**Hand-over after the visit: small camera drone for indoor filming**

The customer is a video production company that builds and repairs its own filming equipment. It wants a guarded quadcopter, flown by live video, for long single takes through classrooms and corridors with people close by. It needs three a year. Cost matters moderately: this is a middle-priced working tool.

**What it must do**
- Fly on 3-inch propellers and the 7.4 V packs that the crew already charges.
- Hover for 6 minutes, and lift at least three times its own weight.
- Weigh less than 170 g ready to fly.
- Stay within 240 mm wide and 210 mm long over everything, antennas included.
- Keep the blades turning freely when a guard is pushed sideways with 2 N. It will brush sleeves and door frames.
- Take a 40 N sideways push at the camera without breaking. People pick it up there.

**Camera, supplied by the customer**
- Head: 19 mm wide, with two M2 threads in each side, 5 mm apart. The lens stands 12.5 mm ahead of the front thread.
- Recorder: a 29 mm square board with M2 holes on a 20 x 20 mm square.
- No part of the craft may show within a view 120 degrees across.
- Tilt is set by hand, without tools, from level to at least 20 degrees up.
- The picture must be free of visible shake.

**Radio and surroundings**
- Control at 2.4 GHz. Live video at 5.8 GHz, within the licence-free 25 mW.
- Indoors and dry.

**Repair**
- A broken guard is changed between takes, in five minutes, without soldering.

**Our side**
We are a small filament-printing workshop with a lathe and an electronics bench. We can't print flexible filament, and three a year pays for no moulds.

## Design

## What the brief comes down to

With equipment and pack I expect 149 g: 120 g dry plus a 29 g pack. That weighs 0.149 × 9.81 = 1.46 N, so three times the weight is 4.4 N, or 1.1 N a rotor. I size the arms for 1.3 N.

The hard part is space. Four 76.2 mm propellers, their guards, a 19 mm camera and 29 mm boards must share 240 x 210 mm, and the camera must look out past the guards.

## Fitting four guarded rotors round a camera

A guard reaches 46.8 mm from its rotor's axis, over the eyes for its outer screws. The hoop itself has an outer radius of 44 mm.

| Choice | Option | At the brief's limits | Result |
|---|---|---|---|
| Rotor plan | Square, 116 x 116 mm | 2 × (58 + 46.8) = 210 mm long, all that is allowed; with the lens's pupil 72 mm ahead of the middle, the hoops come to 56 degrees off its axis, and 60 must be clear | out, as it needs a longer nose |
| | Wide, 120 x 85 mm | 32 mm between hoops; guards 179 mm long and 74 degrees off the lens's axis | chosen |
| Guard | Ducts, 15 mm high, 1 mm wall | about 20 g for four; hover current rises to about 5.1 A, and 6 minutes takes 0.51 of 0.55 Ah | out |
| | Flat hoops, 2.8 x 2 mm | about 6 g for four | chosen |
| Pack | Under the floor | the floor is 5 mm off the ground; the pack is 12 mm thick, so legs are needed | out |
| | On the top plate | no legs; the craft stands on its motor screws | chosen |

The duct loses on reserve. With 3 mm of tip clearance it also gives little thrust back.

## Keeping blades and people apart

Each side has one guard, two open hoops joined in a figure 3. The inner radius is 41.2 mm, which leaves 41.2 − 38.1 = 3.1 mm to the blade tips. The hoops lie 13 to 15 mm above the floor, level with the tips.

A fork under each motor carries two outer posts, so that part of the hoop moves with the motor when the arm bends. Two inner posts hold each guard's ends at the body. The forks are separate from the arms, so a broken strut doesn't cost a lower frame and its wiring.

I estimate that 3 N from the side, or a 0.3 m/s bump, closes the gap. These guards are for brushing contact. A knock at walking pace will bring blade and hoop together, and the hoops are open above and below. Among people that can cut a finger or throw a piece of blade, so before release the guards must be changed to keep fingers out and to stay clear of the blades in such a knock. The new guards must be tested for both, and size, weight, lift, hover time, clear view and guard change worked out again. The model doesn't have this change yet: it still shows the open hoops.

## Thin arms, gently tuned

The arms are part of a 2.5 mm floor. At the root an arm is about 7.3 mm wide and 41 mm from the motor: 1.3 × 41 / (7.3 × 2.5² / 6) = 7 MPa, low for PETG. Stiffness is the weak side. I estimate 3 mm of lift at full throttle and a flapping frequency near 21 Hz, so the flight controller's gains and filters must be set for that.

## Rotor drive

All four are 1105 outrunners of 6,000 rpm per volt, driving the propeller directly. That speed constant gives 1.6 mN m per ampere, above 0.5 A idle.

| | Torque needed | Current | Motor gives |
|---|---|---|---|
| Hover, 15,000 rpm | 2.6 mN m | 2.6 / 1.6 + 0.5 = 2.1 A | 5 mN m rated |
| Full throttle, 28,000 rpm | 9 mN m | 9 / 1.6 + 0.5 = 6.1 A | 10 mN m peak |

Full throttle exceeds the rating and is for bursts of seconds. Each speed controller channel carries 12 A. Two 1.5 x 4 x 2 mm ball bearings per motor take the 1.3 N of thrust.

## A still picture without flexible prints

Softness comes from silicone. Each motor sits on a 0.5 mm silicone damper. Its two M2 screws are drawn tight on 6 mm steel sleeves, which set the squeeze of the silicone washers below. The flight controller floats on grommets.

The camera hangs between two rigid cheeks, with silicone pads inside and washers outside. A second screw on each side runs in an arc slot, whose ends stop the tilt at 0 and 25 degrees. Two washers at about 10 N, with friction of about 0.5 at 5 mm radius, hold 2 × 10 × 0.5 × 5 = 50 N mm. A finger at the lens, 12.5 mm out, overcomes that with about 4 N plus the drag of the pads.

## Pieces, materials and processes

At three a year everything structural is printed or turned. Flat pieces lie flat on the bed, so that bending runs along the layers.

| Piece | Count | Material | Process |
|---|---|---|---|
| Lower frame, 2.5 mm; top plate, 1.2 mm | 1 each | PETG | printed flat, solid |
| Guard; fork, both 2 mm | 2; 4 | PETG | printed flat |
| Outer, inner and deck posts | 8, 4, 2 | PETG | printed upright, with pilot bores |
| Board spacers | 16 | PETG | printed upright |
| Left and right cheek | 1 each | PETG | printed on the inner face |
| Radio bracket; antenna holder | 1 each | PETG | printed without support |
| Nose and tail standoffs | 2 each | aluminium 6061-T6 | turned, tapped M3, anodised |
| Motor dampers; camera pads | 4; 2 | silicone | cut from sheet |
| Pack pad; foam tapes | 1; 2 | rubber; foam | cut from sheet |
| Flight controller | 1 | FR4 | etched and populated |

Bought: motors, propellers, speed controller, radios, antennas, pack, plugs, grommets, sleeves and screws. Patched screws carry dry nylon, because liquid thread lock crazes PETG and polycarbonate.

## Power and wiring

The 550 mAh pack feeds the speed controller through an XT30. Full throttle draws about 25 A; the pack gives 0.55 × 75 = 41 A, and the plug takes 30 A in peaks. There is no fuse, since a blown one drops the craft. The power leads are tied to the floor's spine, so a pull doesn't reach the solder.

Three leads run along each arm under tape. The radios' leads have service loops. The camera's 20-way ribbon has a slack loop for tilting. The receiver's three-way plug keeps 5 V leads off the rail that USB can feed.

## Building and repairing it

1. Posts, cheeks and standoffs go on the lower frame.
2. Forks with their outer posts go under the arms, then dampers and motors on top.
3. Stack screws, antenna holder, speed controller with its leads, recorder, flight controller and radios follow.
4. Then the camera, guards, top plate, propellers and pack.

After six M2 screws a guard lifts off upward, nudged slightly outward past the top plate, with the propellers still on. The pack sits 11 mm aft of the middle to balance the camera.

## Check against the brief

| Target | Verdict |
|---|---|
| 3-inch propellers, 7.4 V | propellers met, 76.2 mm; pack open: I drew 550 mAh, 18 x 69 x 12 mm, with an XT30, and the customer must say whether the crew's packs match |
| 6 minutes' hover | to be tested; 4.5 A × 0.1 h = 0.45 of 0.55 Ah |
| Lift three times weight | 4 × 1.3 / 1.46 = 3.6 by calculation; thrust to be tested |
| Under 170 g | met, 149 g |
| 240 x 210 mm | met, 214 x 185 mm over guards and antennas |
| 2 N on a guard | to be tested; estimate 3 N |
| Flight with people close by | missed; fingers can reach the blades, and a knock at walking pace brings blade and hoop together |
| 40 N at the camera | to be tested; estimate 50 N |
| Camera and recorder fit | widths met: 19 + 2 × 0.5 = 20 mm between the cheeks, and 20 x 20 mm holes for the recorder; the second camera thread is drawn 5 mm from the front one, 60 degrees up from straight aft, a direction to be confirmed before the cheeks are printed |
| Clear view of 120 degrees | met; guards lie 74 degrees off the axis, and the cheeks about 70, taking the lens's pupil 3 mm behind its front |
| Tilt to 20 degrees by hand | range met, 25 degrees; finger force to be tested |
| No visible shake | to be tested |
| 2.4 GHz control; 5.8 GHz video within 25 mW | control met by the receiver's rating; video missed, as the limit counts radiated power and the dipole makes it 25 × 1.64 = 41 mW; the transmitter must be changed or set to 15 mW at most |
| Indoors and dry | met; boards and motors are open |
| Guard change in five minutes | no soldering; time to be tested |
| Moderate cost | not costed; parts and hours must be priced before release |

Weak spots:
- The recorder relies on flight for cooling. I estimate that, powered at rest, it passes 70 °C at its PETG spacers after about three minutes, so for now the pack is unplugged between takes. This stays open: the recorder needs a heat spreader or a switch in its 5 V supply, neither of which is in the model yet, and its temperature worked out again.
- The top plate bears only about 10 N at its edge, by estimate. It is no handle.
- The screws that clamp the forks to the arms have 2.5 mm of thread there and must be tightened lightly.

design.py (build123d, millimetres) builds the pieces and their assembly, and ends with product, the parts list, where each made piece names the folder of its shop programs. Its other words: bodies: what moves as one, the first standing still; joins: how the copies of a body hold; joints: a tree, each at 0 in the pose drawn; holds_by: the pair that keeps a setting, or hand, or load; stops: copies that meet at the end of a range; cables: drawn only; order: each copy with the way it comes from, and how far; show: about six seconds of the product at work; in_place: wound, tied or threaded where it sits; yearly: how many are made in a year; spec: the ratings, loads, sizes and flows of such a product; drives: what moves each axis; balances: it walks, flies, swims or balances. Part 1 of 2:

FILE: design.py
"""Guarded 3-inch camera quadcopter. The nose points to -y, the craft's left is +x."""
import math

from build123d import *


# ---- Rotors
MOTOR_X, MOTOR_Y = 60, 42.5
MOTOR_PCD = 9                       # 11xx motor base: 4 x M2 on a 9 mm circle
PROP_D = 76.2
M2_CLEAR, M3_CLEAR, M2_PILOT, M3_CORE = 2.2, 3.2, 1.7, 2.5
M2_HEAD = (3.8, 2)                  # ISO 4762
SQUEEZE = 0.2                       # of each grommet lip

# ---- Soft mounts of motors and camera. Each screw is drawn tight on a steel sleeve, which sets the squeeze of its silicone washer
SLEEVE, SLEEVE_CLEAR = (2.5, 2.1), 2.8
WASHER, WASHER_FITTED = (4.6, SLEEVE[0], 1.3), 1    # about 10 N each

# ---- Lower frame and forks. An arm lifts 3 mm at full throttle and flaps near 21 Hz; gains and filters are tuned to that
FRAME_T, FORK_T = 2.5, 2
LOBE, LOBE_HALF, WAVE, SHAFT_RELIEF = (7.2, 3.3), 18, (5.9, 4), 3.8     # corners of the four-lobed motor pad: reach, radius
STRUT_W = 4
PAD_SCREW_L = FORK_T + FRAME_T      # two clamp each fork solid to its arm, and end flush under the motor's damper; each holds 70 N, and a guard yields at 22
STACK, BAY_Y = 20, 31.75            # three 20 x 20 board patterns in line
LUG_X = 15
RIB = 1.1                           # half the width of the spine in both plates
FRAME_END, WAIST_X, WAIST_R = 68.5, 9.3, 3
FRAME_EDGE = [(13.8, FRAME_END, 6), (13.8, 56, 4), (16.5, 50.7, 3), (12.2, 45.8, 2), (13.7, 41.7, 3.3), (12.6, 38.7, 1),
              (19.8, BAY_Y, 3.4), (12.6, 25.3, 1.5), (13.6, 21.7, 3.3), (12.5, 19.3, 1.5), (13, 15.8, 2.3), (17.6, 16.1, 2.3),
              (19, 21.4, 2.8), (24.8, 21.4, 3), (52.9, 41, 3.5)]
ARM_NECK = (55.3, 35.9, 6)
FRAME_WINDOWS = [
    [(RIB, 12, 1.5), (8, 12, 2), (8, 20.3, 1.5), (RIB, 20.3, 1.5)],
    [(RIB, 23.3, 1.5), (6.5, 23.3, 1.5), (11.5, 29, 2), (11.5, 34.7, 2), (6.5, 40.2, 1.5), (RIB, 40.2, 1.5)],
    [(RIB, 43.3, 1.5), (7.2, 43.3, 2.5), (9.2, 50, 1.5), (RIB, 50, 1.5)],
    [(RIB, 53, 2), (10, 53, 2), (10, 64.4, 2), (RIB, 64.4, 2)]]
WAIST_SLOT_X, WAIST_SLOT = 6, (7.6, 4)
VENT_PITCH, VENT_D = (4.8, 12), 3.2

# ---- Posts and guards. The hoops are for brushing contact: 3 N from the side, or 0.3 m/s, closes the 3.1 mm to the blade tips
POST_D, POST_R = 5, 44.2
INNER_POST = (21.6, 18.6)
GUARD_Z, GUARD_T = 13, 2            # above the floor of the body
HOOP_IN, HOOP_OUT = 41.2, 44
EYE_R, END_R, END_TAPER = 2.6, 3.2, 24
NOTCH_R, BUMP_R, BUMP_H = 1, 4, 0.9
CUSP_X, CROTCH_R = 66.5, 2

# ---- Top plate and standoffs. The plate bears about 10 N at its edge; pushed in the middle, it comes down on the stack screws
STANDOFF_X, STANDOFF_Y, STANDOFF_D, GAP = 12.75, 51, 5, 20
STANDOFF_TAP, STANDOFF_CHAMFER = 7.6, 0.2   # M3 at both ends
TOP_T, TOP_TAIL, TOP_NOSE = 1.2, 57.5, -49
TOP_EDGE = [(2.9, TOP_TAIL, 1.2), (13.2, TOP_TAIL, 3.5), (16.3, 51.3, 4), (12.7, 45, 12), (12.7, 26, 16), (19.9, 12.5, 12),
            (19.9, -15, 12), (13.1, -29, 14), (13.1, -46, 6), (15.8, -49.5, 3), (15.8, -54, 2.9), (9.7, -54, 2.9), (9.7, TOP_NOSE, 1.6)]
TOP_NOTCH = (1.6, 55, 2.2)
TOP_WINDOWS = [
    [(RIB, 47.5, 1.3), (9.6, 47.5, 1.5), (9.6, 54.3, 1.8), (5.2, 54.3, 2.5), (3.2, 52.5, 2), (RIB, 52, 1)],
    [(RIB, 39.6, 1.5), (8.8, 39.6, 1.5), (8.8, 45.8, 1.5), (RIB, 45.8, 1.5)],
    [(1.8, 31, 1.2), (8.8, 24.2, 1.5), (8.8, 37.8, 1.5)],
    [(RIB, 11.8, 1.2), (9.3, 11.8, 1.5), (12.2, 15.3, 1.2), (8.2, 18.7, 2), (RIB, 18.7, 1.2)],
    [(RIB, 3, 1.5), (10, 3, 1.5), (10, 9.8, 1.5), (RIB, 9.8, 1.5)],
    [(RIB, -3.2, 1.5), (10, -3.2, 1.5), (10, -10, 1.5), (RIB, -10, 1.5)],
    [(RIB, -12.3, 0.6), (9.2, -12.3, 1.5), (13, -15.8, 1.5), (11.8, -18.2, 1.2), (RIB, -18.2, 0.6)],
    [(2.3, -34.2, 1.2), (9, -27.6, 1.5), (9, -40.7, 1.5)]]
TOP_TRIANGLES = [[(-9.6, -22.4, 1.4), (9.6, -22.4, 1.4), (0, -31.8, 1.5)], [(-8.7, -45, 1.5), (8.7, -45, 1.5), (0, -36.4, 1.5)]]
STRAP_SLOT_X, STRAP_SLOT = 15.4, (22, 3.3)
TIE_HOLES_Y = (26.3, 35.8)

# ---- Camera cheeks; their sizes run from the pivot, aft and up
PIVOT_Y, PIVOT_Z = -62.5, 13.5
CAMERA_W, CAMERA_PAD = 19, (14, 0.5)        # 19 mm micro camera with brass M2 side inserts, between two soft pads
CHEEK_T, CHEEK_EDGE, CHEEK_PLAY = 2.5, 0.7, 0.1
CHEEK_TAB_R, CHEEK_TAB_T, CHEEK_WEB = 3.2, 2, 2.6
LOCK_R, LOCK_ANGLE, TILT = 5, 60, 25        # the second screw's arc slot sets the range of tilt, which a finger sets without a key
CHEEK_FRONT, CHEEK_TOP, CHEEK_BROW, CHEEK_CHIN = -13, 12.4, 14, 10.5
CHEEK_PEAK, CHEEK_HOLLOW = 5.8, (6.7, -3)
PETAL_PITCH, PETAL_FIRST, PETALS = 39, 102, 6
PETAL_ROOT, PETAL_TIP = (3.7, 0.5), (8.6, 2)      # centre and radius of each end

# ---- 1105 outrunner with its damper and propeller
DAMPER_D, DAMPER_T = 13.5, 0.5
BASE_T, BASE_D, BASE_ARM, TUBE_D = 2, 13, 3.6, 4.8
SHAFT_D, BEARING_D, BEARING_W = 1.5, 4, 2           # 681X ZZ
BEARING_Z = (1, 6.4)
STATOR_D, STATOR_H, STATOR_Z, TEETH, TOOTH_W, END_TURN = 11, 5, 3.4, 9, 0.9, 0.6
BELL_D, YOKE_T, MAGNET_T, POLES = 14, 0.75, 0.6, 12
YOKE_Z, BELL_Z, MOTOR_H = 2.9, 10, 12               # the mounting screws end 0.8 under the winding, the propeller's 1 above it
HUB_D, HUB_H, HUB_SCREWS = 9.6, 4, 5                # T-mount: 1.5 bore, two M2 screws 5 apart
BLADE_ROOT = 3.6
BLADE = [(4.6, 28, 1.5), (6.2, 31, 1.2), (8, 27, 1), (9.4, 23, 0.9), (9.9, 20, 0.8), (9.6, 17, 0.7), (8.6, 15, 0.6), (6.8, 13, 0.55),
         (3, 12, 0.45)]                             # chord, angle and thickness at even steps from root to tip

# ---- Boards
SPACER_D, SPACER_H, NUT_H = 4, 2.3, 2.2
ESC_W, ESC_T, ESC_TAB = 28, 1.6, (14, 22.5)
MOTOR_PAD_X, MOTOR_PADS_Y, POWER_PAD = 12.8, (2, 4, 6), (5.5, 19.5)
FC_W, FC_T, BOARD_CORNER = 29, 1.2, 3
GROMMET_D, GROMMET_WAIST, GROMMET_LIP = 4.5, 3, 1.4
RECORDER_W, RECORDER_T = 29, 1.2
SOCKET_DEEP, SOCKET_H, PLUG_H, PLUG_IN, PLUG_OUT = 4.25, 2.9, 2, 3, 1.6     # JST SH, 1 mm pitch
PLUG_TIGHT, RADIO_SOCKET_X = 0.04, 4
RIBBON_WAYS, RIBBON_PITCH, RIBBON_T = 20, 0.4, 0.35                         # the camera's micro-coax ribbon
RIBBON_SOCKET, RIBBON_PLUG = (3.5, 13, 1.1), (2.5, 11, 0.6)                 # I-PEX CABLINE-CA
SHELF_Z, SHELF_T, SHELF_W, SHELF_FRONT, SHELF_RIB, FOOT_H, ARCH_H = 10.5, 1.2, 18, 26, 7.5, 8, 4
TAPE, RADIO_Y, RADIO_T = (10, 10, 1), 32, 0.8
COAX_D, COAX_X, COAX_Z, COAX_HOLE = 0.8, 4.5, 7, 3
CAMERA_DEEP, CAMERA_TAP, LENS_SEAT, LENS_FRONT = 10, 3.6, 7, 12.5
LEAD_TAPE, LEAD_TAPE_AT = (3, 6.6), (48, -0.28)      # along and across the arm
LEAD_D, LEAD_PITCH, LEAD_SIDE, WIRE_D, POWER_D = 0.8, 0.85, -1.6, 0.6, 1.8

# ---- Antennas at the tail
HOLDER_T, HOLDER_W, HOLDER_RAIL = 2, 19, 3
PROW_Y, PROW_NOSE, PROW_H, PROW_DEEP, PROW_LEAN = 68, 7, 8, 9, 5.2
ANTENNA_D, ANTENNA_L, ANTENNA_Z, ANTENNA_IN = 2.2, 38, 4.6, 3.2     # 0.2 tight in its grommet; the last 31 radiate, a quarter wave at 2.4 GHz
VIDEO_L, VIDEO_DIPOLE = 45, (3.2, 26)                               # a half wave at 5.8 GHz

# ---- Pack on the top plate, strapped through its slots
PACK, PACK_EDGE, PAD = (18, 69, 12), 2, (16, 50, 1)                 # narrow enough to lie between the tips of the stack screws
PACK_Y = 11                                                         # aft of the middle, to balance the camera
STRAP_W, STRAP_T, STRAP_Y = 10, 0.8, 4
XT30, XT30_PITCH, XT30_NOSE, XT30_GRIP, XT30_GROOVE = (10.2, 10.5, 5.2), 5, 5, 6, (1.6, 0.5)
XT30_Y, XT30_Z = 61, 35                                             # it stands free on its leads behind the pack, where fingers reach both halves
TIE_W, TIE_T, TIE_HEAD, TIE_Y = 2.5, 0.8, (4, 4, 2.6), 46.8
BALANCE, BALANCE_X, BALANCE_PITCH = (7.5, 4.1, 7.3), -3.2, 2.5      # JST XH, three poles

# ---- Heights and places that follow
MOTOR_SLEEVE_L = WASHER_FITTED + FORK_T + FRAME_T + DAMPER_T
CAMERA_SLEEVE_L = WASHER_FITTED + CHEEK_T + CAMERA_PAD[1]
DECK = M2_HEAD[1] + MOTOR_SLEEVE_L - DAMPER_T              # top of the lower frame; the craft stands on the heads of the motor screws
PACK_Z = GAP + TOP_T + PAD[2]
CHEEK_X = CAMERA_W / 2 + CAMERA_PAD[1]
NOSE_GAP = GAP - 2 * CHEEK_TAB_T
ARM_ANGLE = math.degrees(math.atan2(MOTOR_Y, MOTOR_X))
GROMMET_H = FC_T + 2 * GROMMET_LIP
ESC_TOP = SPACER_H + ESC_T
GROMMET_Z = ESC_TOP + SPACER_H + NUT_H - SQUEEZE           # a nut clamps the speed controller solid; the flight controller floats above it
GROMMET_TOP = GROMMET_Z + GROMMET_H - SQUEEZE
FC_Z = GROMMET_Z + GROMMET_LIP
BRACKET_Y = BAY_Y + STACK / 2
DECK_POST_Y = BAY_Y - STACK / 2
WALL_Y = BRACKET_Y + POST_D / 2
WING = (HOLDER_W - PROW_NOSE) / 2
# Each antenna's seat on the prow, and the way it points: video, then the receiver's two
ANTENNAS = [((0, -PROW_LEAN / 2, PROW_H + PROW_LEAN / 2), (0, 1, 1)), *[((side * (PROW_NOSE + WING) / 2, -WING / 2, ANTENNA_Z), (side, 1, 0)) for side in (-1, 1)]]
QUARTERS = [(1, -1), (-1, -1), (-1, 1), (1, 1)]     # front left, front right, rear right, rear left
OUTWARD = (270, 180, 90, 0)                         # each fork's turn
MOTORS = [(sx * MOTOR_X, sy * MOTOR_Y) for sx, sy in QUARTERS]
BOTTOM = (Align.CENTER, Align.CENTER, Align.MIN)
TOP = (Align.CENTER, Align.CENTER, Align.MAX)


def rounded(corners):
    """A face through corners (x, y, radius)."""
    with BuildSketch(mode=Mode.PRIVATE) as face:
        with BuildLine():
            FilletPolyline(*[c[:2] for c in corners], radius=[c[2] for c in corners], close=True)
        make_face()
    return face.sketch


def flipped(corners, side):
    return [(side * x, y, r) for x, y, r in corners][::side]


def kinks(plan, centre, reach):
    """The sharp corners of a sketch in progress that lie within reach of a point."""
    ends = [(e.position_at(t), e.tangent_at(t)) for e in plan.edges() for t in (0, 1)]
    ways = lambda v: [way for at, way in ends if (at - Vector(v)).length < 1e-5]
    near = [v for v in plan.vertices() if (Vector(v) - Vector(*centre)).length < reach]
    return [v for v in near if ways(v)[0].cross(ways(v)[1]).length > 0.02]


def polar(radius, angle, centre=(0, 0)):
    return centre[0] + radius * math.cos(math.radians(angle)), centre[1] + radius * math.sin(math.radians(angle))


def pad_corners(centre=(0, 0)):
    """Corners of a motor pad, anticlockwise from its lobe on +x."""
    one = ((-LOBE_HALF, LOBE), (LOBE_HALF, LOBE), (45, WAVE))
    return [(*polar(reach, quarter + angle, centre), r) for quarter in range(0, 360, 90) for angle, (reach, r) in one]


def motor_holes(for_pad_screws):
    """Two holes on x for the screws that hold the fork, and two on y that clear the motor's sleeves."""
    with BuildSketch(mode=Mode.PRIVATE) as holes:
        Circle(SHAFT_RELIEF / 2)
        with GridLocations(MOTOR_PCD, 0, 2, 1):
            Circle(for_pad_screws / 2)
        with GridLocations(0, MOTOR_PCD, 1, 2):
            Circle(SLEEVE_CLEAR / 2)
    return holes.sketch


# ================= Frame
def make_lower_frame():
    pad = pad_corners((MOTOR_X, MOTOR_Y))
    quarter = rounded([(0, 0, 0), (WAIST_X, 0, 0), ARM_NECK, *pad[10:], *pad[:7], *FRAME_EDGE[::-1], (0, FRAME_END, 0)])
    windows, holes = [rounded(w) for w in FRAME_WINDOWS], motor_holes(M2_PILOT)
    with BuildPart() as frame:
        with BuildSketch() as plan:
            add(quarter)
            add(windows, mode=Mode.SUBTRACT)
            mirror(about=Plane.XZ)
            fillet(kinks(plan, (WAIST_X, 0), 1), WAIST_R)
            with Locations((WAIST_SLOT_X, 0)):
                SlotOverall(*WAIST_SLOT, rotation=90, mode=Mode.SUBTRACT)
            mirror(about=Plane.YZ)
            with Locations(*[Location(m, turn) for m, turn in zip(MOTORS, OUTWARD)]):
                add(holes, mode=Mode.SUBTRACT)
        extrude(amount=FRAME_T)
        with GridLocations(*VENT_PITCH, 2, 2):
            Hole(VENT_D / 2)
        with GridLocations(0, BAY_Y, 1, 3), GridLocations(STACK, STACK, 2, 2):
            Hole(M2_CLEAR / 2)
        with GridLocations(2 * INNER_POST[0], 2 * INNER_POST[1], 2, 2):
            Hole(M2_CLEAR / 2)
        with GridLocations(2 * LUG_X, 2 * BAY_Y, 2, 2):
            Hole(M3_CLEAR / 2)
        with GridLocations(2 * STANDOFF_X, 2 * STANDOFF_Y, 2, 2):
            Hole(M3_CLEAR / 2)
    return frame.part


def make_top_plate():
    side = [TOP_NOTCH, *TOP_EDGE][::-1]
    outline = rounded(side + flipped(side, -1))
    windows = [rounded(flipped(w, sx)) for w in TOP_WINDOWS for sx in (1, -1)] + [rounded(w) for w in TOP_TRIANGLES]
    with BuildPart() as plate:
        with BuildSketch():
            add(outline)
            add(windows, mode=Mode.SUBTRACT)
            with GridLocations(2 * STRAP_SLOT_X, 0, 2, 1):
                SlotOverall(*STRAP_SLOT, rotation=90, mode=Mode.SUBTRACT)
        extrude(amount=TOP_T)
        with GridLocations(2 * STANDOFF_X, 2 * STANDOFF_Y, 2, 2):
            Hole(M3_CLEAR / 2)
        with Locations(*[(0, y) for y in TIE_HOLES_Y]):
            Hole(M3_CLEAR / 2)
        with Locations((0, DECK_POST_Y)), GridLocations(STACK, 0, 2, 1):
            Hole(M2_CLEAR / 2)
    return plate.part


def make_guard():
    """Two open hoops in a figure 3, drawn about the point midway between their two motors."""
    centre, end = (0, MOTOR_Y), (INNER_POST[0] - MOTOR_X, INNER_POST[1])
    end_angle = math.degrees(math.atan2(end[1] - MOTOR_Y, end[0])) % 360
    cusp = (CUSP_X - MOTOR_X, 0)
    cusp_angle = math.degrees(math.atan2(-MOTOR_Y, cusp[0]))
    eyes = [polar(POST_R, a, centre) for a in (0, 90)]
    with BuildSketch() as taper:
        with Locations(end):
            Circle(END_R)
        with Locations(polar((HOOP_IN + HOOP_OUT) / 2, end_angle - END_TAPER, centre)):
            Circle((HOOP_OUT - HOOP_IN) / 2 - 0.1)
        make_hull()
    with BuildSketch() as hoop:
        with Locations(centre):
            Circle(HOOP_OUT)
        Polygon(centre, polar(2 * HOOP_OUT, end_angle - 2, centre), polar(2 * HOOP_OUT, cusp_angle, centre), align=None, mode=Mode.SUBTRACT)
        with Locations(*eyes):
            Circle(EYE_R)
        with Locations(centre), PolarLocations(HOOP_OUT + BUMP_H - BUMP_R, 3, -45, 270):
            Circle(BUMP_R)
        for angle in range(-45, 136, 45):
            fillet(kinks(hoop, polar(HOOP_OUT, angle, centre), 4), 3)
        add(taper.sketch)
        with Locations(centre):
            Circle(HOOP_IN, mode=Mode.SUBTRACT)
            with PolarLocations(HOOP_IN, 3, -45, 270):
                Circle(NOTCH_R, mode=Mode.SUBTRACT)
        split(bisect_by=Plane.XZ, keep=Keep.BOTTOM)
    with BuildPart() as guard:
        with BuildSketch() as plan:
            add(hoop.sketch)
            mirror(about=Plane.XZ)
            with Locations(cusp):
                Circle(math.hypot(cusp[0], MOTOR_Y) - HOOP_IN - 0.01)
            fillet(kinks(plan, (math.sqrt(HOOP_OUT ** 2 - MOTOR_Y ** 2), 0), 1), CROTCH_R)
        extrude(amount=GUARD_T)
        with Locations(*[(x, side * y) for x, y in (*eyes, end) for side in (1, -1)]):
            Hole(M2_CLEAR / 2)
    return guard.part


def make_fork():
    edge, root = STRUT_W / 2, LOBE[0] - 0.6
    strut = [(root, -edge, 1.5), (POST_R, -edge, 0), (POST_R, edge, 0), (root, edge, 4)]
    pad = pad_corners()
    outline, holes = rounded([*strut, *[(y, x, r) for x, y, r in strut[::-1]], *pad[5:]]), motor_holes(M2_CLEAR)
    with BuildPart() as fork:
        with BuildSketch() as plan:
            add(outline)
            with PolarLocations(POST_R, 2, 0, 180):
                Circle(EYE_R)
            fillet(kinks(plan, (0, 0), 2 * POST_R), 2)
            add(holes, mode=Mode.SUBTRACT)
        extrude(amount=FORK_T)
        with PolarLocations(POST_R, 2, 0, 180):
            Hole(M2_CLEAR / 2)
    return fork.part


def tube(outside, bore, height):
    with BuildPart() as part:
        Cylinder(outside / 2, height, align=BOTTOM)
        Hole(bore / 2)
    return part.part


def post(height):
    """Its bore is a pilot for thread-forming screws, with a lead-in at each end"""
    with BuildPart() as part:
        Cylinder(POST_D / 2, height, align=BOTTOM)
        Hole(M2_PILOT / 2)
        chamfer(part.edges().filter_by(GeomType.CIRCLE).sort_by(SortBy.RADIUS)[:2], 0.3)
    return part.part


def make_outer_post():
    return post(GUARD_Z + FRAME_T)


def make_inner_post():
    return post(GUARD_Z)


def make_deck_post():
    return post(GAP)


def standoff(length):
    """Tapped M3 at both ends."""
    with BuildPart() as part:
        Cylinder(STANDOFF_D / 2, length, align=BOTTOM)
        chamfer(part.edges().filter_by(GeomType.CIRCLE), STANDOFF_CHAMFER)
        Hole(M3_CORE / 2)
        with Locations(Plane.XY.offset(length), Plane.YX):
            Hole(3 / 2, STANDOFF_TAP)
    return part.part


def make_nose_standoff():
    return standoff(NOSE_GAP)


def make_tail_standoff():
    return standoff(GAP)


def cheek(side):
    """A spoked wheel that carries the camera. A tab is clamped at each end of a nose standoff. Its origin is the pivot, on its inner face."""
    post_at = (STANDOFF_X - CHEEK_X, -STANDOFF_Y - PIVOT_Y)
    back, low, high = post_at[1] - STANDOFF_D / 2 - CHEEK_PLAY, -PIVOT_Z, GAP - PIVOT_Z     # a blow on the nose sets the back on the standoff
    slot_play = math.degrees((SLEEVE_CLEAR - SLEEVE[0]) / 2 / LOCK_R)
    with BuildSketch() as petal:
        for reach, r in (PETAL_ROOT, PETAL_TIP):
            with Locations((reach, 0)):
                Circle(r)
        make_hull()
    with BuildSketch() as tab:
        with Locations(post_at):
            Circle(CHEEK_TAB_R)
        with Locations((0, back - CHEEK_WEB)):
            Rectangle(CHEEK_T, CHEEK_WEB + STANDOFF_D, align=Align.MIN)
        make_hull()
        split(bisect_by=Plane.YZ)
        with Locations(post_at):
            Circle(M3_CLEAR / 2, mode=Mode.SUBTRACT)
    with BuildPart() as part:
        with BuildSketch(Plane.YZ):
            with BuildLine():
                FilletPolyline((back, high - CHEEK_TAB_T), (back, high), (CHEEK_PEAK + 1.8, high), (CHEEK_PEAK, CHEEK_TOP), (CHEEK_FRONT, CHEEK_TOP),
                               (CHEEK_FRONT, low), (back, low), (back, low + CHEEK_TAB_T), radius=[0, 0, 1.5, CHEEK_BROW, CHEEK_CHIN, 0])
                ThreePointArc((back, low + CHEEK_TAB_T), CHEEK_HOLLOW, (back, high - CHEEK_TAB_T))
            make_face()
            with PolarLocations(0, PETALS, PETAL_FIRST, PETALS * PETAL_PITCH):
                add(petal.sketch, mode=Mode.SUBTRACT)
            Circle(SLEEVE_CLEAR / 2, mode=Mode.SUBTRACT)
            with BuildLine(mode=Mode.PRIVATE) as arc:
                CenterArc((0, 0), LOCK_R, LOCK_ANGLE - TILT + slot_play, TILT - 2 * slot_play)
            SlotArc(arc.edge(), SLEEVE_CLEAR, mode=Mode.SUBTRACT)
        extrude(amount=CHEEK_T)
        fillet(part.faces().sort_by(Axis.X)[-1].outer_wire().edges().sort_by(Axis.Y)[0], CHEEK_EDGE)
        with BuildSketch(Plane.XY.offset(low), Plane.XY.offset(high - CHEEK_TAB_T)):
            add(tab.sketch)
        extrude(amount=CHEEK_TAB_T)
        if side < 0:
            mirror(about=Plane.YZ, mode=Mode.REPLACE)
    return part.part


def make_left_cheek():
    return cheek(1)


def make_right_cheek():
    return cheek(-1)


def make_motor_damper():
    with BuildPart() as damper:
        Cylinder(DAMPER_D / 2, DAMPER_T, align=BOTTOM)
        Hole(SHAFT_RELIEF / 2)
        with PolarLocations(MOTOR_PCD / 2, 4):
            Hole(SLEEVE[0] / 2)
    return damper.part


def make_camera_pad():
    with BuildPart() as pad:
        Cylinder(CAMERA_PAD[0] / 2, CAMERA_PAD[1], align=BOTTOM)
        with Locations((0, 0), (LOCK_R, 0)):
            Hole(SLEEVE[0] / 2)
    return pad.part


def make_spacer():
    return tube(SPACER_D, M2_CLEAR, SPACER_H)


def make_radio_bracket():
    """A wall on two feet, whose ribbed shelf carries both radios; the pack's leads pass under it. Its origin lies on the floor between the feet."""
    rear, front, half = POST_D / 2, SHELF_FRONT - BRACKET_Y, STACK / 2 + POST_D / 2
    side = [(half - POST_D, ARCH_H, 1.5), (half - POST_D, HOLDER_T, 0), (half, HOLDER_T, 0), (half, FOOT_H, 0), (SHELF_W / 2, SHELF_Z + SHELF_T, 0)]
    wall = rounded(side + flipped(side, -1))
    with BuildPart() as bracket:
        with BuildSketch(Plane.XZ.offset(-rear)):
            add(wall)
            with Locations((0, COAX_Z)), GridLocations(2 * COAX_X, 0, 2, 1):
                Circle(COAX_HOLE / 2, mode=Mode.SUBTRACT)
        extrude(amount=SHELF_T)
        with Locations((0, 0, HOLDER_T)), GridLocations(STACK, 0, 2, 1):
            Box(POST_D, POST_D, FOOT_H - HOLDER_T, align=BOTTOM)
            Hole(M2_PILOT / 2)
        with Locations((0, (rear + front) / 2, SHELF_Z)):
            Box(SHELF_W, rear - front, SHELF_T, align=BOTTOM)
        with BuildSketch(Plane.YZ.offset(-SHELF_W / 2), Plane.YZ.offset(SHELF_W / 2 - SHELF_T)):
            Polygon((front, SHELF_Z), (front, SHELF_Z - 1), (-rear, SHELF_Z - SHELF_RIB), (rear, SHELF_Z - SHELF_RIB), (rear, SHELF_Z), align=None)
        extrude(amount=SHELF_T)
    return bracket.part


def make_antenna_holder():
    """Two rails run aft from under the bracket's feet to a prow, which holds three grommets. Its wings set the receiver's antennas in a V
    of 90 degrees, and its lip stands the video antenna up at 45. Its origin lies under the tip of the prow."""
    ears, skew = BRACKET_Y - PROW_Y, FC_T / math.sqrt(2)
    side = [(HOLDER_W / 2, ears, 0), (HOLDER_W / 2, -WING, 0), (PROW_NOSE / 2, 0, 0)]
    outline = rounded(side + flipped(side, -1))
    rail_room, prow_room = (offset(outline, -wall, kind=Kind.INTERSECTION) for wall in (HOLDER_RAIL, FC_T))
    with BuildPart() as holder:
        with BuildSketch():
            add(outline)
            add(rail_room, mode=Mode.SUBTRACT)
            with Locations((0, ears)):
                Rectangle(HOLDER_W - 2 * HOLDER_RAIL, 4 * HOLDER_RAIL, mode=Mode.SUBTRACT)
                with GridLocations(STACK - 1, 0, 2, 1):
                    RectangleRounded(POST_D + 1, POST_D, 1)
                with GridLocations(STACK, 0, 2, 1):
                    Circle(M2_CLEAR / 2, mode=Mode.SUBTRACT)
        extrude(amount=HOLDER_T)
        with BuildSketch():
            add(outline)
            add(prow_room, mode=Mode.SUBTRACT)
            Rectangle(2 * HOLDER_W, 2 * PROW_DEEP, mode=Mode.INTERSECT)
        extrude(amount=PROW_H)
        with BuildSketch(Plane.YZ):
            Polygon((0, PROW_H), (-PROW_LEAN, PROW_H + PROW_LEAN), (-PROW_LEAN - skew, PROW_H + PROW_LEAN - skew), (-skew, PROW_H - skew), align=None)
        extrude(amount=PROW_NOSE / 2, both=True)
        with Locations(*[Plane(seat, z_dir=way) for seat, way in ANTENNAS]):
            Hole(GROMMET_WAIST / 2, FC_T + 0.1)
    return holder.part


def make_pack_pad():
    """Self-adhesive; it keeps the pack from sliding on the top plate."""
    with BuildPart() as pad:
        with BuildSketch():
            RectangleRounded(*PAD[:2], 2)
        extrude(amount=PAD[2])
    return pad.part


def make_foam_tape():
    """Adhesive on both faces."""
    with BuildPart() as tape:
        with BuildSketch():
            RectangleRounded(*TAPE[:2], 1)
        extrude(amount=TAPE[2])
    return tape.part


def board(width, thick, hole):
    """A square board with the 20 x 20 hole pattern."""
    with BuildPart(mode=Mode.PRIVATE) as part:
        with BuildSketch():
            RectangleRounded(width, width, BOARD_CORNER)
        extrude(amount=thick)
        with GridLocations(STACK, STACK, 2, 2):
            Hole(hole / 2)
    return part.part


def make_flight_controller():
    return board(FC_W, FC_T, GROMMET_WAIST)


# ================= Motor, bought as one unit; z = 0 is its mounting face
def make_motor_base():
    with BuildPart() as base:
        with BuildSketch():
            SlotOverall(BASE_D, BASE_ARM)
            SlotOverall(BASE_D, BASE_ARM, rotation=90)
            Circle(TUBE_D / 2 + 0.7)
        extrude(amount=BASE_T)
        Cylinder(TUBE_D / 2 + 0.4, STATOR_Z, align=BOTTOM)
        Cylinder(TUBE_D / 2, STATOR_Z + STATOR_H, align=BOTTOM)
        Hole(BEARING_D / 2 - 0.4)
        Cylinder(BEARING_D / 2, BEARING_Z[0] + BEARING_W, align=BOTTOM, mode=Mode.SUBTRACT)
        with Locations((0, 0, BEARING_Z[1])):
            Cylinder(BEARING_D / 2, BEARING_W, align=BOTTOM, mode=Mode.SUBTRACT)
        with PolarLocations(MOTOR_PCD / 2, 4):
            Hole(1)
    return base.part


def make_motor_stator():
    with BuildPart() as stator:
        with BuildSketch():
            Circle(STATOR_D / 2)
            Circle(STATOR_D / 2 - 0.45, mode=Mode.SUBTRACT)
            with PolarLocations(STATOR_D / 2, TEETH, 180 / TEETH):
                Rectangle(2, 0.9, mode=Mode.SUBTRACT)
            with PolarLocations(STATOR_D / 4, TEETH):
                Rectangle(STATOR_D / 2 - 0.4, TOOTH_W)
            Circle(TUBE_D / 2 + 0.6)
            Circle(TUBE_D / 2, mode=Mode.SUBTRACT)
        extrude(amount=STATOR_H)
    return stator.part


def make_motor_winding():
    """Nine coils, and the crossovers that link them."""
    root, long, wide = TUBE_D / 2 + 0.75, 1.75, 2.1
    with BuildPart(mode=Mode.PRIVATE) as coil:
        with BuildSketch(Plane.YZ.offset(root)), Locations((0, STATOR_H / 2)):
            RectangleRounded(wide, STATOR_H + 2 * END_TURN, 0.8)
            Rectangle(TOOTH_W, STATOR_H, mode=Mode.SUBTRACT)
        extrude(amount=long)
    with BuildPart() as winding:
        with BuildSketch(Plane.XY.offset(0.1 - END_TURN)):
            Circle(root + 0.6)
            Circle(root + 0.2, mode=Mode.SUBTRACT)
        extrude(amount=0.4)
        with PolarLocations(0, TEETH):
            add(coil.part)
    return winding.part


def make_bearing_outer():
    """The outer ring with its two shields."""
    with BuildPart() as ring:
        Cylinder(BEARING_D / 2, BEARING_W, align=BOTTOM)
        Hole(SHAFT_D / 2 + 0.4)
        with Locations((0, 0, BEARING_W / 2)):
            Cylinder(BEARING_D / 2 - 0.35, BEARING_W - 0.4, mode=Mode.SUBTRACT)
    return ring.part


def make_bearing_inner():
    with BuildPart() as ring:
        Cylinder(SHAFT_D / 2 + 0.35, BEARING_W, align=BOTTOM)
        with Locations((0, 0, BEARING_W / 2)), PolarLocations(1.32, 7):
            Sphere(0.31)
        Hole(SHAFT_D / 2)
    return ring.part


def make_motor_magnets():
    bore = BELL_D / 2 - YOKE_T
    with BuildPart() as yoke:
        with BuildSketch(Plane.XY.offset(STATOR_Z)):
            Circle(bore)
            Circle(bore - MAGNET_T, mode=Mode.SUBTRACT)
            with PolarLocations(bore, POLES):
                Rectangle(3, 0.6, mode=Mode.SUBTRACT)
        extrude(amount=STATOR_H)
        with BuildSketch(Plane.XY.offset(YOKE_Z)):
            Circle(BELL_D / 2)
            Circle(bore, mode=Mode.SUBTRACT)
        extrude(amount=BELL_Z - YOKE_Z)
    return yoke.part


def make_motor_bell():
    rim, race = BELL_D / 2, BEARING_Z[1] + BEARING_W
    with BuildPart() as bell:
        with BuildSketch(Plane.XZ):
            Polygon((SHAFT_D / 2, race), (1.05, race), (1.6, BELL_Z), (rim, BELL_Z), (rim, BELL_Z + 0.7), (HUB_D / 2, MOTOR_H), (SHAFT_D / 2, MOTOR_H), align=None)
        revolve(axis=Axis.Z)
        with PolarLocations(rim - 1.8, 6, 30):
            Hole(1.15)
        with GridLocations(0, HUB_SCREWS, 1, 2):
            Hole(1)
    return bell.part


def make_motor_shaft():
    """With the clip under its lower bearing."""
    with BuildPart() as shaft:
        with Locations((0, 0, 0.2)):
            Cylinder(SHAFT_D / 2, MOTOR_H + HUB_H - 0.7, align=BOTTOM)
        chamfer(shaft.edges().filter_by(GeomType.CIRCLE), 0.2)
        with Locations((0, 0, BEARING_Z[0] - 0.05)):
            Cylinder(1.4, 0.3, align=TOP)
    return shaft.part


def propeller(hand):
    """hand 1 turns anticlockwise, seen from above."""
    step = (PROP_D / 2 - BLADE_ROOT) / (len(BLADE) - 1)
    with BuildPart(mode=Mode.PRIVATE) as blade:
        for k, (chord, angle, thick) in enumerate(BLADE):
            foil = [Vector(c * chord, t * thick).rotate(Axis.Z, angle) for c, t in ((-0.5, -0.3), (0, 0.6), (0.5, -0.3), (0, -0.4))]
            trailing, back, leading, face = [(hand * p.X, p.Y + HUB_H / 2) for p in foil]
            with BuildSketch(Plane.YZ.offset(BLADE_ROOT + k * step)):
                with BuildLine():
                    Spline(trailing, back, leading)
                    Spline(leading, face, trailing)
                make_face()
        loft()
    with BuildPart() as prop:
        Cylinder(HUB_D / 2, HUB_H, align=BOTTOM)
        with PolarLocations(0, 2):
            add(blade.part)
        Hole(SHAFT_D / 2)
        with GridLocations(0, HUB_SCREWS, 1, 2):
            Hole(M2_CLEAR / 2)
    return prop.part


def make_propeller_cw():
    return propeller(-1)


def make_propeller_ccw():
    return propeller(1)


# ================= Bought electrics
def chips(rows):
    """Parts on a board: (x, y, z of the underside, length, width, height)."""
    with BuildPart(mode=Mode.PRIVATE) as parts:
        for x, y, z, *size in rows:
            with Locations((x, y, z)):
                Box(*size, align=BOTTOM)
    return parts.part


def make_speed_controller():
    """Six transistors a motor underneath; a controller and a gate driver each on top."""
    fets = [(x, y, -0.8, 2.8, 2.8, 0.8) for x in (-4.8, -1.6, 1.6, 4.8) for y in (-12, -8.4, 8.4, 12)]
    fets += [(x, y, -0.8, 2.8, 2.8, 0.8) for x in (-11, -7.4, 7.4, 11) for y in (-4, 4)]
    logic = [(sx * x, sy * 2.6, ESC_T, w, w, 0.9) for sx, sy in QUARTERS for x, w in ((2.6, 3), (7.4, 4))]
    plate, parts = board(ESC_W, ESC_T, M2_CLEAR), chips(fets + logic)
    with BuildPart() as esc:
        add(plate)
        with BuildSketch(), Locations((0, ESC_TAB[1] / 2)):
            RectangleRounded(*ESC_TAB, 1)
        extrude(amount=ESC_T)
        add(parts)
        with Locations(*[(sx * MOTOR_PAD_X, sy * y, ESC_T) for sx, sy in QUARTERS for y in MOTOR_PADS_Y]):
            Box(2.2, 1.4, 0.1, align=BOTTOM)
        with Locations((0, POWER_PAD[1], ESC_T)), GridLocations(2 * POWER_PAD[0], 0, 2, 1):
            Box(2.6, 5, 0.1, align=BOTTOM)
    return esc.part


def make_capacitor():
    with BuildPart() as can:
        Cylinder(3.15, 5.4, align=BOTTOM)
        fillet(can.edges().sort_by(Axis.Z)[-1], 0.4)
    return can.part


def make_recorder():
    plate = board(RECORDER_W, RECORDER_T, M2_CLEAR)
    parts = chips([(0, 4.5, RECORDER_T, 10, 10, 1.1), (-10, 0, RECORDER_T, 5, 9, 1), (-7, 0, -1.8, 14.5, 13, 1.8), (7, 0, -1, 7, 11, 1)])
    with BuildPart() as recorder:
        add([plate, parts])
        with Locations((-RECORDER_W / 2, 0, -1)):
            Box(20, 11.4, 0.9, mode=Mode.SUBTRACT)      # microSD slot
    return recorder.part


def make_transmitter():
    return chips([(0, 0, 0, 15, 12, RADIO_T), (0, 0, RADIO_T, 12, 7, 1.8), (0, 4.8, RADIO_T, 2.2, 2.2, 1.6)])


def make_receiver():
    return chips([(0, 0, 0, 15, 12, RADIO_T), (-3.2, 0, RADIO_T, 5, 5, 1), (3.5, 0, RADIO_T, 4, 4, 1), *[(x, 4.8, RADIO_T, 2.2, 2.2, 1.6) for x in (-COAX_X, COAX_X)]])


def make_antenna():
    with BuildPart() as antenna:
        Cylinder(ANTENNA_D / 2, ANTENNA_L, align=BOTTOM)
        fillet(antenna.edges().sort_by(Axis.Z)[-1], 0.8)
    return antenna.part


def make_video_antenna():
    """A sleeve dipole on a stem, which lifts it clear of the frame."""
    with BuildPart() as antenna:
        Cylinder(ANTENNA_D / 2, VIDEO_L, align=BOTTOM)
        with Locations((0, 0, VIDEO_L)):
            Cylinder(VIDEO_DIPOLE[0] / 2, VIDEO_DIPOLE[1], align=TOP)
        fillet(antenna.edges().sort_by(Axis.Z)[-1], 1)
    return antenna.part


def make_grommet():
    with BuildPart() as grommet:
        Cylinder(GROMMET_D / 2, GROMMET_H, align=BOTTOM)
        chamfer(grommet.edges().filter_by(GeomType.CIRCLE), 0.4)
        with BuildSketch(Plane.XY.offset(GROMMET_LIP)):
            Circle(GROMMET_D)
            Circle(GROMMET_WAIST / 2, mode=Mode.SUBTRACT)
        extrude(amount=FC_T, mode=Mode.SUBTRACT)
        Hole(1)
    return grommet.part


def socket(pins):
    """JST SH, side entry; its mouth is at x = 0 and faces +x."""
    with BuildPart() as part:
        Box(SOCKET_DEEP, pins + 2, SOCKET_H, align=(Align.MAX, Align.CENTER, Align.MIN))
        with Locations((0, 0, SOCKET_H / 2)):
            Box(2 * PLUG_IN, pins + 1, PLUG_H, mode=Mode.SUBTRACT)
    return part.part


def plug(pins):
    with BuildPart() as part, Locations((0, 0, SOCKET_H / 2)):
        Box(PLUG_IN, pins + 1 + PLUG_TIGHT, PLUG_H, align=(Align.MAX, Align.CENTER, Align.CENTER))
        Box(PLUG_OUT, pins + 2, PLUG_H + 0.4, align=(Align.MIN, Align.CENTER, Align.CENTER))
    return part.part


def make_ribbon_socket():
    """Its mouth is at x = 0 and faces +x."""
    with BuildPart() as part:
        Box(*RIBBON_SOCKET, align=(Align.MAX, Align.CENTER, Align.MIN))
        with Locations((0, 0, RIBBON_SOCKET[2] / 2)):
            Box(*RIBBON_PLUG, align=(Align.MAX, Align.CENTER, Align.CENTER), mode=Mode.SUBTRACT)
    return part.part


def make_ribbon_plug():
    deep, wide, high = RIBBON_PLUG
    with BuildPart() as part, Locations((0, 0, RIBBON_SOCKET[2] / 2)):
        Box(deep, wide + PLUG_TIGHT, high, align=(Align.MAX, Align.CENTER, Align.CENTER))
        Box(deep, RIBBON_SOCKET[1], high + 0.3, align=(Align.MIN, Align.CENTER, Align.CENTER))
    return part.part


def make_camera():
    """Its origin is the pivot; it looks along -y."""
    with BuildPart() as camera:
        with BuildSketch(Plane.XZ):
            RectangleRounded(CAMERA_W, CAMERA_W, 2.5)
        extrude(amount=CAMERA_DEEP / 2, both=True)
        chamfer(camera.faces().sort_by(Axis.Y)[0].edges(), 1.5)
        with BuildSketch(Plane.XZ):
            Circle(7)
        extrude(amount=LENS_SEAT)
        with BuildSketch(Plane.XZ.offset(2)):
            Circle(6)       # M12 lens seat
        extrude(amount=LENS_SEAT, mode=Mode.SUBTRACT)
        for face in (CAMERA_W / 2, CAMERA_TAP - CAMERA_W / 2):
            with BuildSketch(Plane.YZ.offset(face)), Locations((0, 0), polar(LOCK_R, LOCK_ANGLE)):
                Circle(1)
            extrude(amount=-CAMERA_TAP, mode=Mode.SUBTRACT)
    return camera.part


def make_camera_lens():
    with BuildPart() as lens:
        with BuildSketch():
            with BuildLine():
                Polyline((0, -2), (6, -2), (6, -LENS_SEAT - 1), (7, -LENS_SEAT - 1), (7, 0.6 - LENS_FRONT), (6.4, -LENS_FRONT), (5.4, -LENS_FRONT), (4.6, 1 - LENS_FRONT))
                RadiusArc((4.6, 1 - LENS_FRONT), (0, -LENS_FRONT), 11)
                Line((0, -LENS_FRONT), (0, -2))
            make_face()
        revolve(axis=Axis.Y)
    return lens.part


def make_pack():
    with BuildPart() as pack:
        Box(*PACK, align=BOTTOM)
        fillet(pack.edges(), PACK_EDGE)
        with Locations((BALANCE_X, (PACK[1] + BALANCE[1]) / 2, PACK[2] / 2)):
            Box(*BALANCE)
            with Locations((-BALANCE[0] / 2, 0, 0)), Locations(*[(0, 0, k * BALANCE_PITCH) for k in (-1, 0, 1)]):
                Box(BALANCE[0], 1, 1, mode=Mode.SUBTRACT)
    return pack.part


def make_strap():
    """Under the top plate, up through its two slots and over the pack; z = 0 is the plate's underside."""
    slot, top = STRAP_SLOT_X - STRAP_SLOT[1] / 2, TOP_T + PAD[2] + PACK[2]
    shoulder = PACK[0] / 2 - PACK_EDGE
    run, rise = slot - shoulder, top - PACK_EDGE - TOP_T
    slope = math.atan2(rise, run) + math.asin(PACK_EDGE / math.hypot(run, rise))
    side = [(slot, 0, 0), (slot, TOP_T, 0), (shoulder + PACK_EDGE * math.tan(slope / 2), top, PACK_EDGE)]
    inside = rounded(side + flipped(side, -1))
    with BuildPart() as strap:
        with BuildSketch(Plane.XZ):
            add(inside)
            offset(amount=STRAP_T)
            add(inside, mode=Mode.SUBTRACT)
        extrude(amount=STRAP_W / 2, both=True)
    return strap.part


def make_lead_tie():
    """Round the spine of the floor and both power leads, so that no pull reaches their pads."""
    side = [(RIB, -FRAME_T, 0), (POWER_D, 0, 0), (POWER_D, POWER_D, POWER_D / 2)]
    inside = rounded(side + flipped(side, -1))
    with BuildPart() as tie:
        with BuildSketch(Plane.XZ):
            add(inside)
            offset(amount=TIE_T)
            add(inside, mode=Mode.SUBTRACT)
        extrude(amount=TIE_W / 2, both=True)
        with Locations((0, 0, POWER_D + TIE_T / 2)):
            Box(*TIE_HEAD, align=BOTTOM)
    return tie.part


def xt30_key():
    """The keyed nose of an XT30: square on the plus side, bevelled on the other."""
    w, h = XT30[0] / 2 - 0.7, XT30[2] / 2 - 0.7
    return rounded([(w, -h, 0), (w, h, 0), (1 - w, h, 0), (-w, h - 1, 0), (-w, 1 - h, 0), (1 - w, -h, 0)])


def xt30(nose):
    """The two halves meet at y = 0. The craft's lies toward -y and is hollow; the pack's nose goes into it."""
    key = xt30_key()
    with BuildPart() as part:
        with BuildSketch(Plane.XZ):
            RectangleRounded(XT30[0], XT30[2], 0.6)
        extrude(amount=-XT30_GRIP if nose else XT30[1])
        with BuildSketch(Plane.XZ):
            add(key)
        extrude(amount=XT30_NOSE, mode=Mode.ADD if nose else Mode.SUBTRACT)
        with BuildSketch(Plane.XZ), GridLocations(XT30_PITCH, 0, 2, 1):
            Circle(1 - nose * PLUG_TIGHT / 2)
        extrude(amount=XT30_NOSE, mode=Mode.SUBTRACT if nose else Mode.ADD)
        with Locations((0, XT30_GRIP / 2 if nose else -XT30_NOSE - XT30_GROOVE[0], 0)), Locations((0, 0, XT30[2] / 2), (0, 0, -XT30[2] / 2)):
            Box(XT30[0], XT30_GROOVE[0], 2 * XT30_GROOVE[1], mode=Mode.SUBTRACT)
    return part.part


def make_lead_tape():
    """Wound round an arm and its three motor leads; x runs along the arm."""
    wide, high = LEAD_TAPE[1], FRAME_T + LEAD_D + 0.1
    with BuildPart() as tape:
        with BuildSketch(Plane.YZ), Locations((0, high / 2)):
            RectangleRounded(wide + 0.3, high + 0.3, 0.2)
            Rectangle(wide, high, mode=Mode.SUBTRACT)
        extrude(amount=LEAD_TAPE[0] / 2, both=True)
    return tape.part


# ================= Screws
def cap_screw(length):
    """M2, head to ISO 4762"""
    with BuildPart() as screw:
        Cylinder(M2_HEAD[0] / 2, M2_HEAD[1], align=BOTTOM)
        chamfer(screw.edges().sort_by(Axis.Z)[-1], 0.2)
        Cylinder(1, length, align=TOP)
        chamfer(screw.edges().sort_by(Axis.Z)[0], 0.24)
        with BuildSketch(Plane.XY.offset(M2_HEAD[1])):
            RegularPolygon(0.75, 6, major_radius=False)
        extrude(amount=-1.1, mode=Mode.SUBTRACT)
    return screw.part


def button_screw(length):
    """M3, ISO 7380"""
    with BuildPart() as screw:
        with BuildSketch(Plane.XZ):
            with BuildLine():
                Polyline((1.3, 1.65), (0, 1.65), (0, -length), (1.15, -length), (1.5, 0.35 - length), (1.5, 0), (2.85, 0), (2.85, 0.3))
                RadiusArc((2.85, 0.3), (1.3, 1.65), -2.8)
            make_face()
        revolve(axis=Axis.Z)
        with BuildSketch(Plane.XY.offset(1.65)):
            RegularPolygon(1, 6, major_radius=False)
        extrude(amount=-1.1, mode=Mode.SUBTRACT)
    return screw.part


def make_lock_nut():
    """ISO 10511 M2"""
    with BuildPart() as nut:
        with BuildSketch():
            RegularPolygon(2, 6, major_radius=False)
        extrude(amount=1.6)
        Cylinder(1.9, NUT_H, align=BOTTOM)
        chamfer(nut.edges().sort_by(Axis.Z)[-1], 0.3)
        Hole(1)
    return nut.part


# ================= Places
def at(x, y, z, turn=0):
    """z counts from the top of the lower frame."""
    return Location((x, y, DECK + z), turn)


def from_below(x, y, z):
    return at(x, y, z) * Rot(180, 0, 0)


def on_arm(along, across):
    return polar(across, ARM_ANGLE + 90, polar(along, ARM_ANGLE))


def sideways(side, x, y, z):
    """On the left (1) or the right (-1), facing outward."""
    return at(side * x, y, z) * Rot(0, side * 90, 0)

ROTOR_TURN = (55, -55, 55, -55)
outer_posts = [polar(POST_R, turn + a, m) for m, turn in zip(MOTORS, OUTWARD) for a in (0, 90)]
inner_posts = [(sx * INNER_POST[0], sy * INNER_POST[1]) for sx, sy in QUARTERS]
deck_posts = [(side * STACK / 2, DECK_POST_Y) for side in (1, -1)]
standoffs = [(sx * STANDOFF_X, sy * STANDOFF_Y) for sx, sy in QUARTERS]
main_stack = [(sx * STACK / 2, sy * STACK / 2) for sx, sy in QUARTERS]
front_stack = [(x, y - BAY_Y) for x, y in main_stack]
pad_screws = [polar(MOTOR_PCD / 2, turn + a, m) for m, turn in zip(MOTORS, OUTWARD) for a in (0, 180)]
motor_screws = [polar(MOTOR_PCD / 2, turn + a, m) for m, turn in zip(MOTORS, OUTWARD) for a in (90, 270)]
camera_screws = [(side, polar(r, LOCK_ANGLE, (PIVOT_Y, PIVOT_Z))) for side in (1, -1) for r in (0, LOCK_R)]
antenna_seats = [at(0, PROW_Y, 0) * Plane(seat, z_dir=way).location for seat, way in ANTENNAS]
tape_at = on_arm(*LEAD_TAPE_AT)
stators = [at(*m, DAMPER_T, turn) for m, turn in zip(MOTORS, OUTWARD)]
rotors = [at(*m, DAMPER_T, turn) for m, turn in zip(MOTORS, ROTOR_TURN)]
MOUTH, FC_TOP, RECORDER_TOP, PAD_TOP = FC_W / 2 - 0.7, FC_Z + FC_T, SPACER_H + RECORDER_T, ESC_TOP + 0.1
tapes = [(RADIO_Y, SHELF_Z + SHELF_T), (RADIO_Y, SHELF_Z - TAPE[2])]
# Sockets as x, y, z, turn. Six pins: speed controller, flight controller. Four, all with 5 V on pin 1: two on the flight controller, one on the recorder.
# Three: the receiver's, so that no 5 V lead fits the rail that USB feeds.
WIDE = [(0, -MOUTH, ESC_TOP, -90), (0, -MOUTH, FC_TOP, -90)]
RIBBON = (0, -BAY_Y - 9, RECORDER_TOP, 90)
NARROW = [(MOUTH, 0, FC_TOP, 0), (RADIO_SOCKET_X, MOUTH, FC_TOP, 90), (MOUTH - 2, -BAY_Y, RECORDER_TOP, 0)]
SMALL = (-RADIO_SOCKET_X, MOUTH, FC_TOP, 90)

if __name__ == "__main__":
    guard, fork, damper, camera_pad = make_guard(), make_fork(), make_motor_damper(), make_camera_pad()
    nose_standoff, tail_standoff, spacer = make_nose_standoff(), make_tail_standoff(), make_spacer()
    outer_post, inner_post, deck_post, foam_tape = make_outer_post(), make_inner_post(), make_deck_post(), make_foam_tape()
    base, stator, winding, magnets, bell, shaft = make_motor_base(), make_motor_stator(), make_motor_winding(), make_motor_magnets(), make_motor_bell(), make_motor_shaft()
    outer_ring, inner_ring, cw, ccw = make_bearing_outer(), make_bearing_inner(), make_propeller_cw(), make_propeller_ccw()
    grommet, antenna, nut, washer, lead_tape = make_grommet(), make_antenna(), make_lock_nut(), tube(*WASHER), make_lead_tape()
    motor_sleeve, camera_sleeve = tube(*SLEEVE, MOTOR_SLEEVE_L), tube(*SLEEVE, CAMERA_SLEEVE_L)
    m2, m3 = {length: cap_screw(length) for length in (PAD_SCREW_L, 6, 8, 10, 20)}, button_screw(8)
    socket_6, socket_4, plug_6, plug_4 = socket(6), socket(4), plug(6), plug(4)
    assembly = Compound(children=[
        at(0, 0, -FRAME_T) * make_lower_frame(),  # Lower frame-1
        at(0, 0, GAP) * make_top_plate(),  # Top plate-1
        *[at(side * MOTOR_X, 0, GUARD_Z, 90 - 90 * side) * guard for side in (1, -1)],  # Guard
        *[at(*m, -FRAME_T - FORK_T, turn) * fork for m, turn in zip(MOTORS, OUTWARD)],  # Fork
        *[at(*p, -FRAME_T) * outer_post for p in outer_posts],  # Outer post
        *[at(*p, 0) * inner_post for p in inner_posts],  # Inner post
        *[at(*p, 0) * deck_post for p in deck_posts],  # Deck post
        *[at(*p, CHEEK_TAB_T) * nose_standoff for p in standoffs[:2]],  # Nose standoff
        *[at(*p, 0) * tail_standoff for p in standoffs[2:]],  # Tail standoff
        at(CHEEK_X, PIVOT_Y, PIVOT_Z) * make_left_cheek(),  # Left cheek-1
        at(-CHEEK_X, PIVOT_Y, PIVOT_Z) * make_right_cheek(),  # Right cheek-1
        *[at(*p, GAP + TOP_T) * m3 for p in standoffs],  # Top screw
        *[from_below(*p, -FRAME_T) * m3 for p in standoffs],  # Floor screw
        *[at(*p, GUARD_Z + GUARD_T) * m2[8] for p in outer_posts + inner_posts],  # Guard screw
        *[from_below(*p, -FRAME_T - FORK_T) * m2[8] for p in outer_posts],  # Fork screw
        *[from_below(*p, -FRAME_T) * m2[8] for p in inner_posts + deck_posts],  # Post screw
        *[from_below(*p, -FRAME_T - FORK_T) * m2[PAD_SCREW_L] for p in pad_screws],  # Pad screw
        *[at(*m, 0) * damper for m in MOTORS],  # Motor damper
        *[from_below(*p, DAMPER_T) * motor_sleeve for p in motor_screws],  # Motor sleeve
        *[from_below(*p, -FRAME_T - FORK_T) * washer for p in motor_screws],  # Motor washer
        *[from_below(*p, DAMPER_T - MOTOR_SLEEVE_L) * m2[8] for p in motor_screws],  # Motor screw
        *[place * base for place in stators],  # Motor base
        *[place * Pos(0, 0, STATOR_Z) * stator for place in stators],  # Motor stator
        *[place * Pos(0, 0, STATOR_Z) * winding for place in stators],  # Motor winding
        *[place * Pos(0, 0, z) * outer_ring for place in stators for z in BEARING_Z],  # Bearing outer ring
        *[place * Pos(0, 0, z) * inner_ring for place in rotors for z in BEARING_Z],  # Bearing inner ring
        *[place * shaft for place in rotors],  # Motor shaft
        *[place * bell for place in rotors],  # Motor bell
        *[place * magnets for place in rotors],  # Motor magnets
        *[place * Pos(0, 0, MOTOR_H) * cw for place in rotors[0::2]],  # Propeller CW
        *[place * Pos(0, 0, MOTOR_H) * ccw for place in rotors[1::2]],  # Propeller CCW
        *[place * Pos(0, side * HUB_SCREWS / 2, MOTOR_H + HUB_H) * m2[6] for place in rotors for side in (1, -1)],  # Propeller screw
        *[from_below(*p, -FRAME_T) * m2[20] for p in main_stack],  # Stack screw
        *[from_below(*p, -FRAME_T) * m2[10] for p in front_stack],  # Recorder screw
        *[at(*p, z) * spacer for stack, z in ((main_stack, 0), (front_stack, 0), (main_stack, ESC_TOP), (main_stack, GROMMET_TOP)) for p in stack],  # Spacer
        *[at(*p, z) * nut for stack, z in ((main_stack, ESC_TOP + SPACER_H), (front_stack, RECORDER_TOP), (main_stack, GROMMET_TOP + SPACER_H)) for p in stack],  # Lock nut
        at(0, 0, SPACER_H) * make_speed_controller(),  # Speed controller-1
        at(0, POWER_PAD[1] - 0.7, ESC_TOP) * make_capacitor(),  # Capacitor-1
        at(0, 0, FC_Z) * make_flight_controller(),  # Flight controller-1
        *[at(*p, GROMMET_Z) * grommet for p in main_stack],  # Board grommet
        at(0, -BAY_Y, SPACER_H) * make_recorder(),  # Recorder-1
        *[at(*p) * socket_6 for p in WIDE],  # Wide socket
        *[at(*p) * plug_6 for p in WIDE],  # Wide plug
        *[at(*p) * socket_4 for p in NARROW],  # Narrow socket
        *[at(*p) * plug_4 for p in NARROW],  # Narrow plug
        at(*SMALL) * socket(3),  # Small socket-1
        at(*SMALL) * plug(3),  # Small plug-1
        at(*RIBBON) * make_ribbon_socket(),  # Ribbon socket-1
        at(*RIBBON) * make_ribbon_plug(),  # Ribbon plug-1
        at(0, PIVOT_Y, PIVOT_Z) * make_camera(),  # Camera-1
        at(0, PIVOT_Y, PIVOT_Z) * make_camera_lens(),  # Camera lens-1
        *[at(x, PIVOT_Y, PIVOT_Z) * Plane.YZ.location * Rot(0, 0, LOCK_ANGLE) * camera_pad for x in (CAMERA_W / 2, -CHEEK_X)],  # Camera pad
        *[sideways(side, CAMERA_W / 2, *p) * camera_sleeve for side, p in camera_screws],  # Camera sleeve
        *[sideways(side, CAMERA_W / 2 + CAMERA_SLEEVE_L - WASHER[2], *p) * washer for side, p in camera_screws],  # Camera washer
        *[sideways(side, CAMERA_W / 2 + CAMERA_SLEEVE_L, *p) * m2[6] for side, p in camera_screws],  # Camera screw
        *[at(sx * tape_at[0], sy * tape_at[1], -FRAME_T, sx * sy * ARM_ANGLE) * lead_tape for sx, sy in QUARTERS],  # Lead tape
        at(0, BRACKET_Y, 0) * make_radio_bracket(),  # Radio bracket-1
        *[at(0, y, z) * foam_tape for y, z in tapes],  # Foam tape
        at(0, RADIO_Y, SHELF_Z + SHELF_T + TAPE[2]) * make_transmitter(),  # Video transmitter-1
        at(0, RADIO_Y, SHELF_Z - TAPE[2]) * Rot(0, 180, 0) * make_receiver(),  # Receiver-1
        at(0, PROW_Y, 0) * make_antenna_holder(),  # Antenna holder-1
        *[seat * Pos(0, 0, -FC_T - GROMMET_LIP) * grommet for seat in antenna_seats],  # Antenna grommet
        antenna_seats[0] * Pos(0, 0, -ANTENNA_IN) * make_video_antenna(),  # Video antenna-1
        *[seat * Pos(0, 0, -ANTENNA_IN) * antenna for seat in antenna_seats[1:]],  # Antenna
        *[from_below(side * STACK / 2, BRACKET_Y, -FRAME_T) * m2[10] for side in (1, -1)],  # Bracket screw
        at(0, TIE_Y, 0) * make_lead_tie(),  # Lead tie-1
        at(0, XT30_Y, XT30_Z) * Rot(90, 0, 0) * xt30(False),  # Craft plug-1
        at(0, XT30_Y, XT30_Z) * Rot(90, 0, 0) * xt30(True),  # Pack plug-1
        at(0, PACK_Y, GAP + TOP_T) * make_pack_pad(),  # Pack pad-1
        at(0, PACK_Y, PACK_Z) * make_pack(),  # Pack-1
        at(0, STRAP_Y, GAP) * make_strap(),  # Strap-1
    ])


# ================= Wiring
UP, DOWN, AFT, AHEAD, LEFT, RIGHT = (0, 0, 1), (0, 0, -1), (0, 1, 0), (0, -1, 0), (1, 0, 0), (-1, 0, 0)


def point(x, y, z, way, body="frame"):
    return [body, [x, y, DECK + z], list(way)]


def cable(d, colour, *points):
    return {"d": d, "finish": f"{colour} plastic", "through": list(points)}


def plug_end(place, pin, inward=False):
    """Where a wire leaves a plug; pin counts in mm from the middle of the row."""
    x, y, z, turn = place
    way = polar(-1 if inward else 1, turn)
    return point(*polar(pin, turn + 90, polar(PLUG_OUT, turn, (x, y))), z + SOCKET_H / 2, (*way, 0))


def motor_lead(sx, sy, phase):
    """From the winding, along the top of the arm and past the inner post, to its pad on the speed controller."""
    side, low = (phase - 1) * LEAD_PITCH, LEAD_D / 2 + 0.02
    inward, reach = polar(-1, ARM_ANGLE), math.hypot(MOTOR_X, MOTOR_Y)
    way = [(*polar(side, 135, polar(-4.2, 45, (MOTOR_X, MOTOR_Y))), DAMPER_T + YOKE_Z - 0.8, (-1, -1, -0.3)),
           (*on_arm(reach - 13, LEAD_SIDE + side), low, (*inward, 0)),
           (*on_arm(29, LEAD_SIDE + side), low, (*inward, 0)),
           (MOTOR_PAD_X + 2.4, MOTOR_PADS_Y[phase] + 0.4, ESC_TOP + 0.5, (-1, -0.3, 0.15)),
           (MOTOR_PAD_X, MOTOR_PADS_Y[phase], ESC_TOP + 0.5, (-1, 0, 0))]
    return cable(LEAD_D, "white", *[point(sx * x, sy * y, z, (sx * u, sy * v, w)) for x, y, z, (u, v, w) in way])


def power_leads(side, colour):
    """From its pad on the speed controller along the floor, through the tie and up to the plug; and from the pack's half of the plug to the pack."""
    pad, pin, low, rear = side * POWER_PAD[0], side * XT30_PITCH / 2, POWER_D / 2 + 0.02, PACK_Y + PACK[1] / 2
    pair, top, cells = side * POWER_D / 2, XT30_Z + XT30_GRIP, PACK[0] / 4 + side * POWER_D / 2
    craft = cable(POWER_D, colour, point(pad, POWER_PAD[1], PAD_TOP + POWER_D / 2, AFT), point(pad, ESC_TAB[1], PAD_TOP + POWER_D / 2, AFT),
                  point(pair, BRACKET_Y - 2, low, AFT), point(pair, TIE_Y + TIE_W / 2, low, AFT),
                  point(pin, XT30_Y - 3.5, 8, (0, 0.5, 1)), point(pin, XT30_Y, XT30_Z - XT30[1], UP))
    pack = cable(POWER_D, colour, point(pin, XT30_Y, top, UP), point((pin + cells) / 2, XT30_Y - 7.5, top + 7.5, (0.2, -1, 0)),
                 point(cells, rear + 0.5, top, (0, -0.1, -1)), point(cells, rear - 0.6, PACK_Z + PACK[2] - 0.6, (0, -0.2, -1)))
    return [craft, pack]
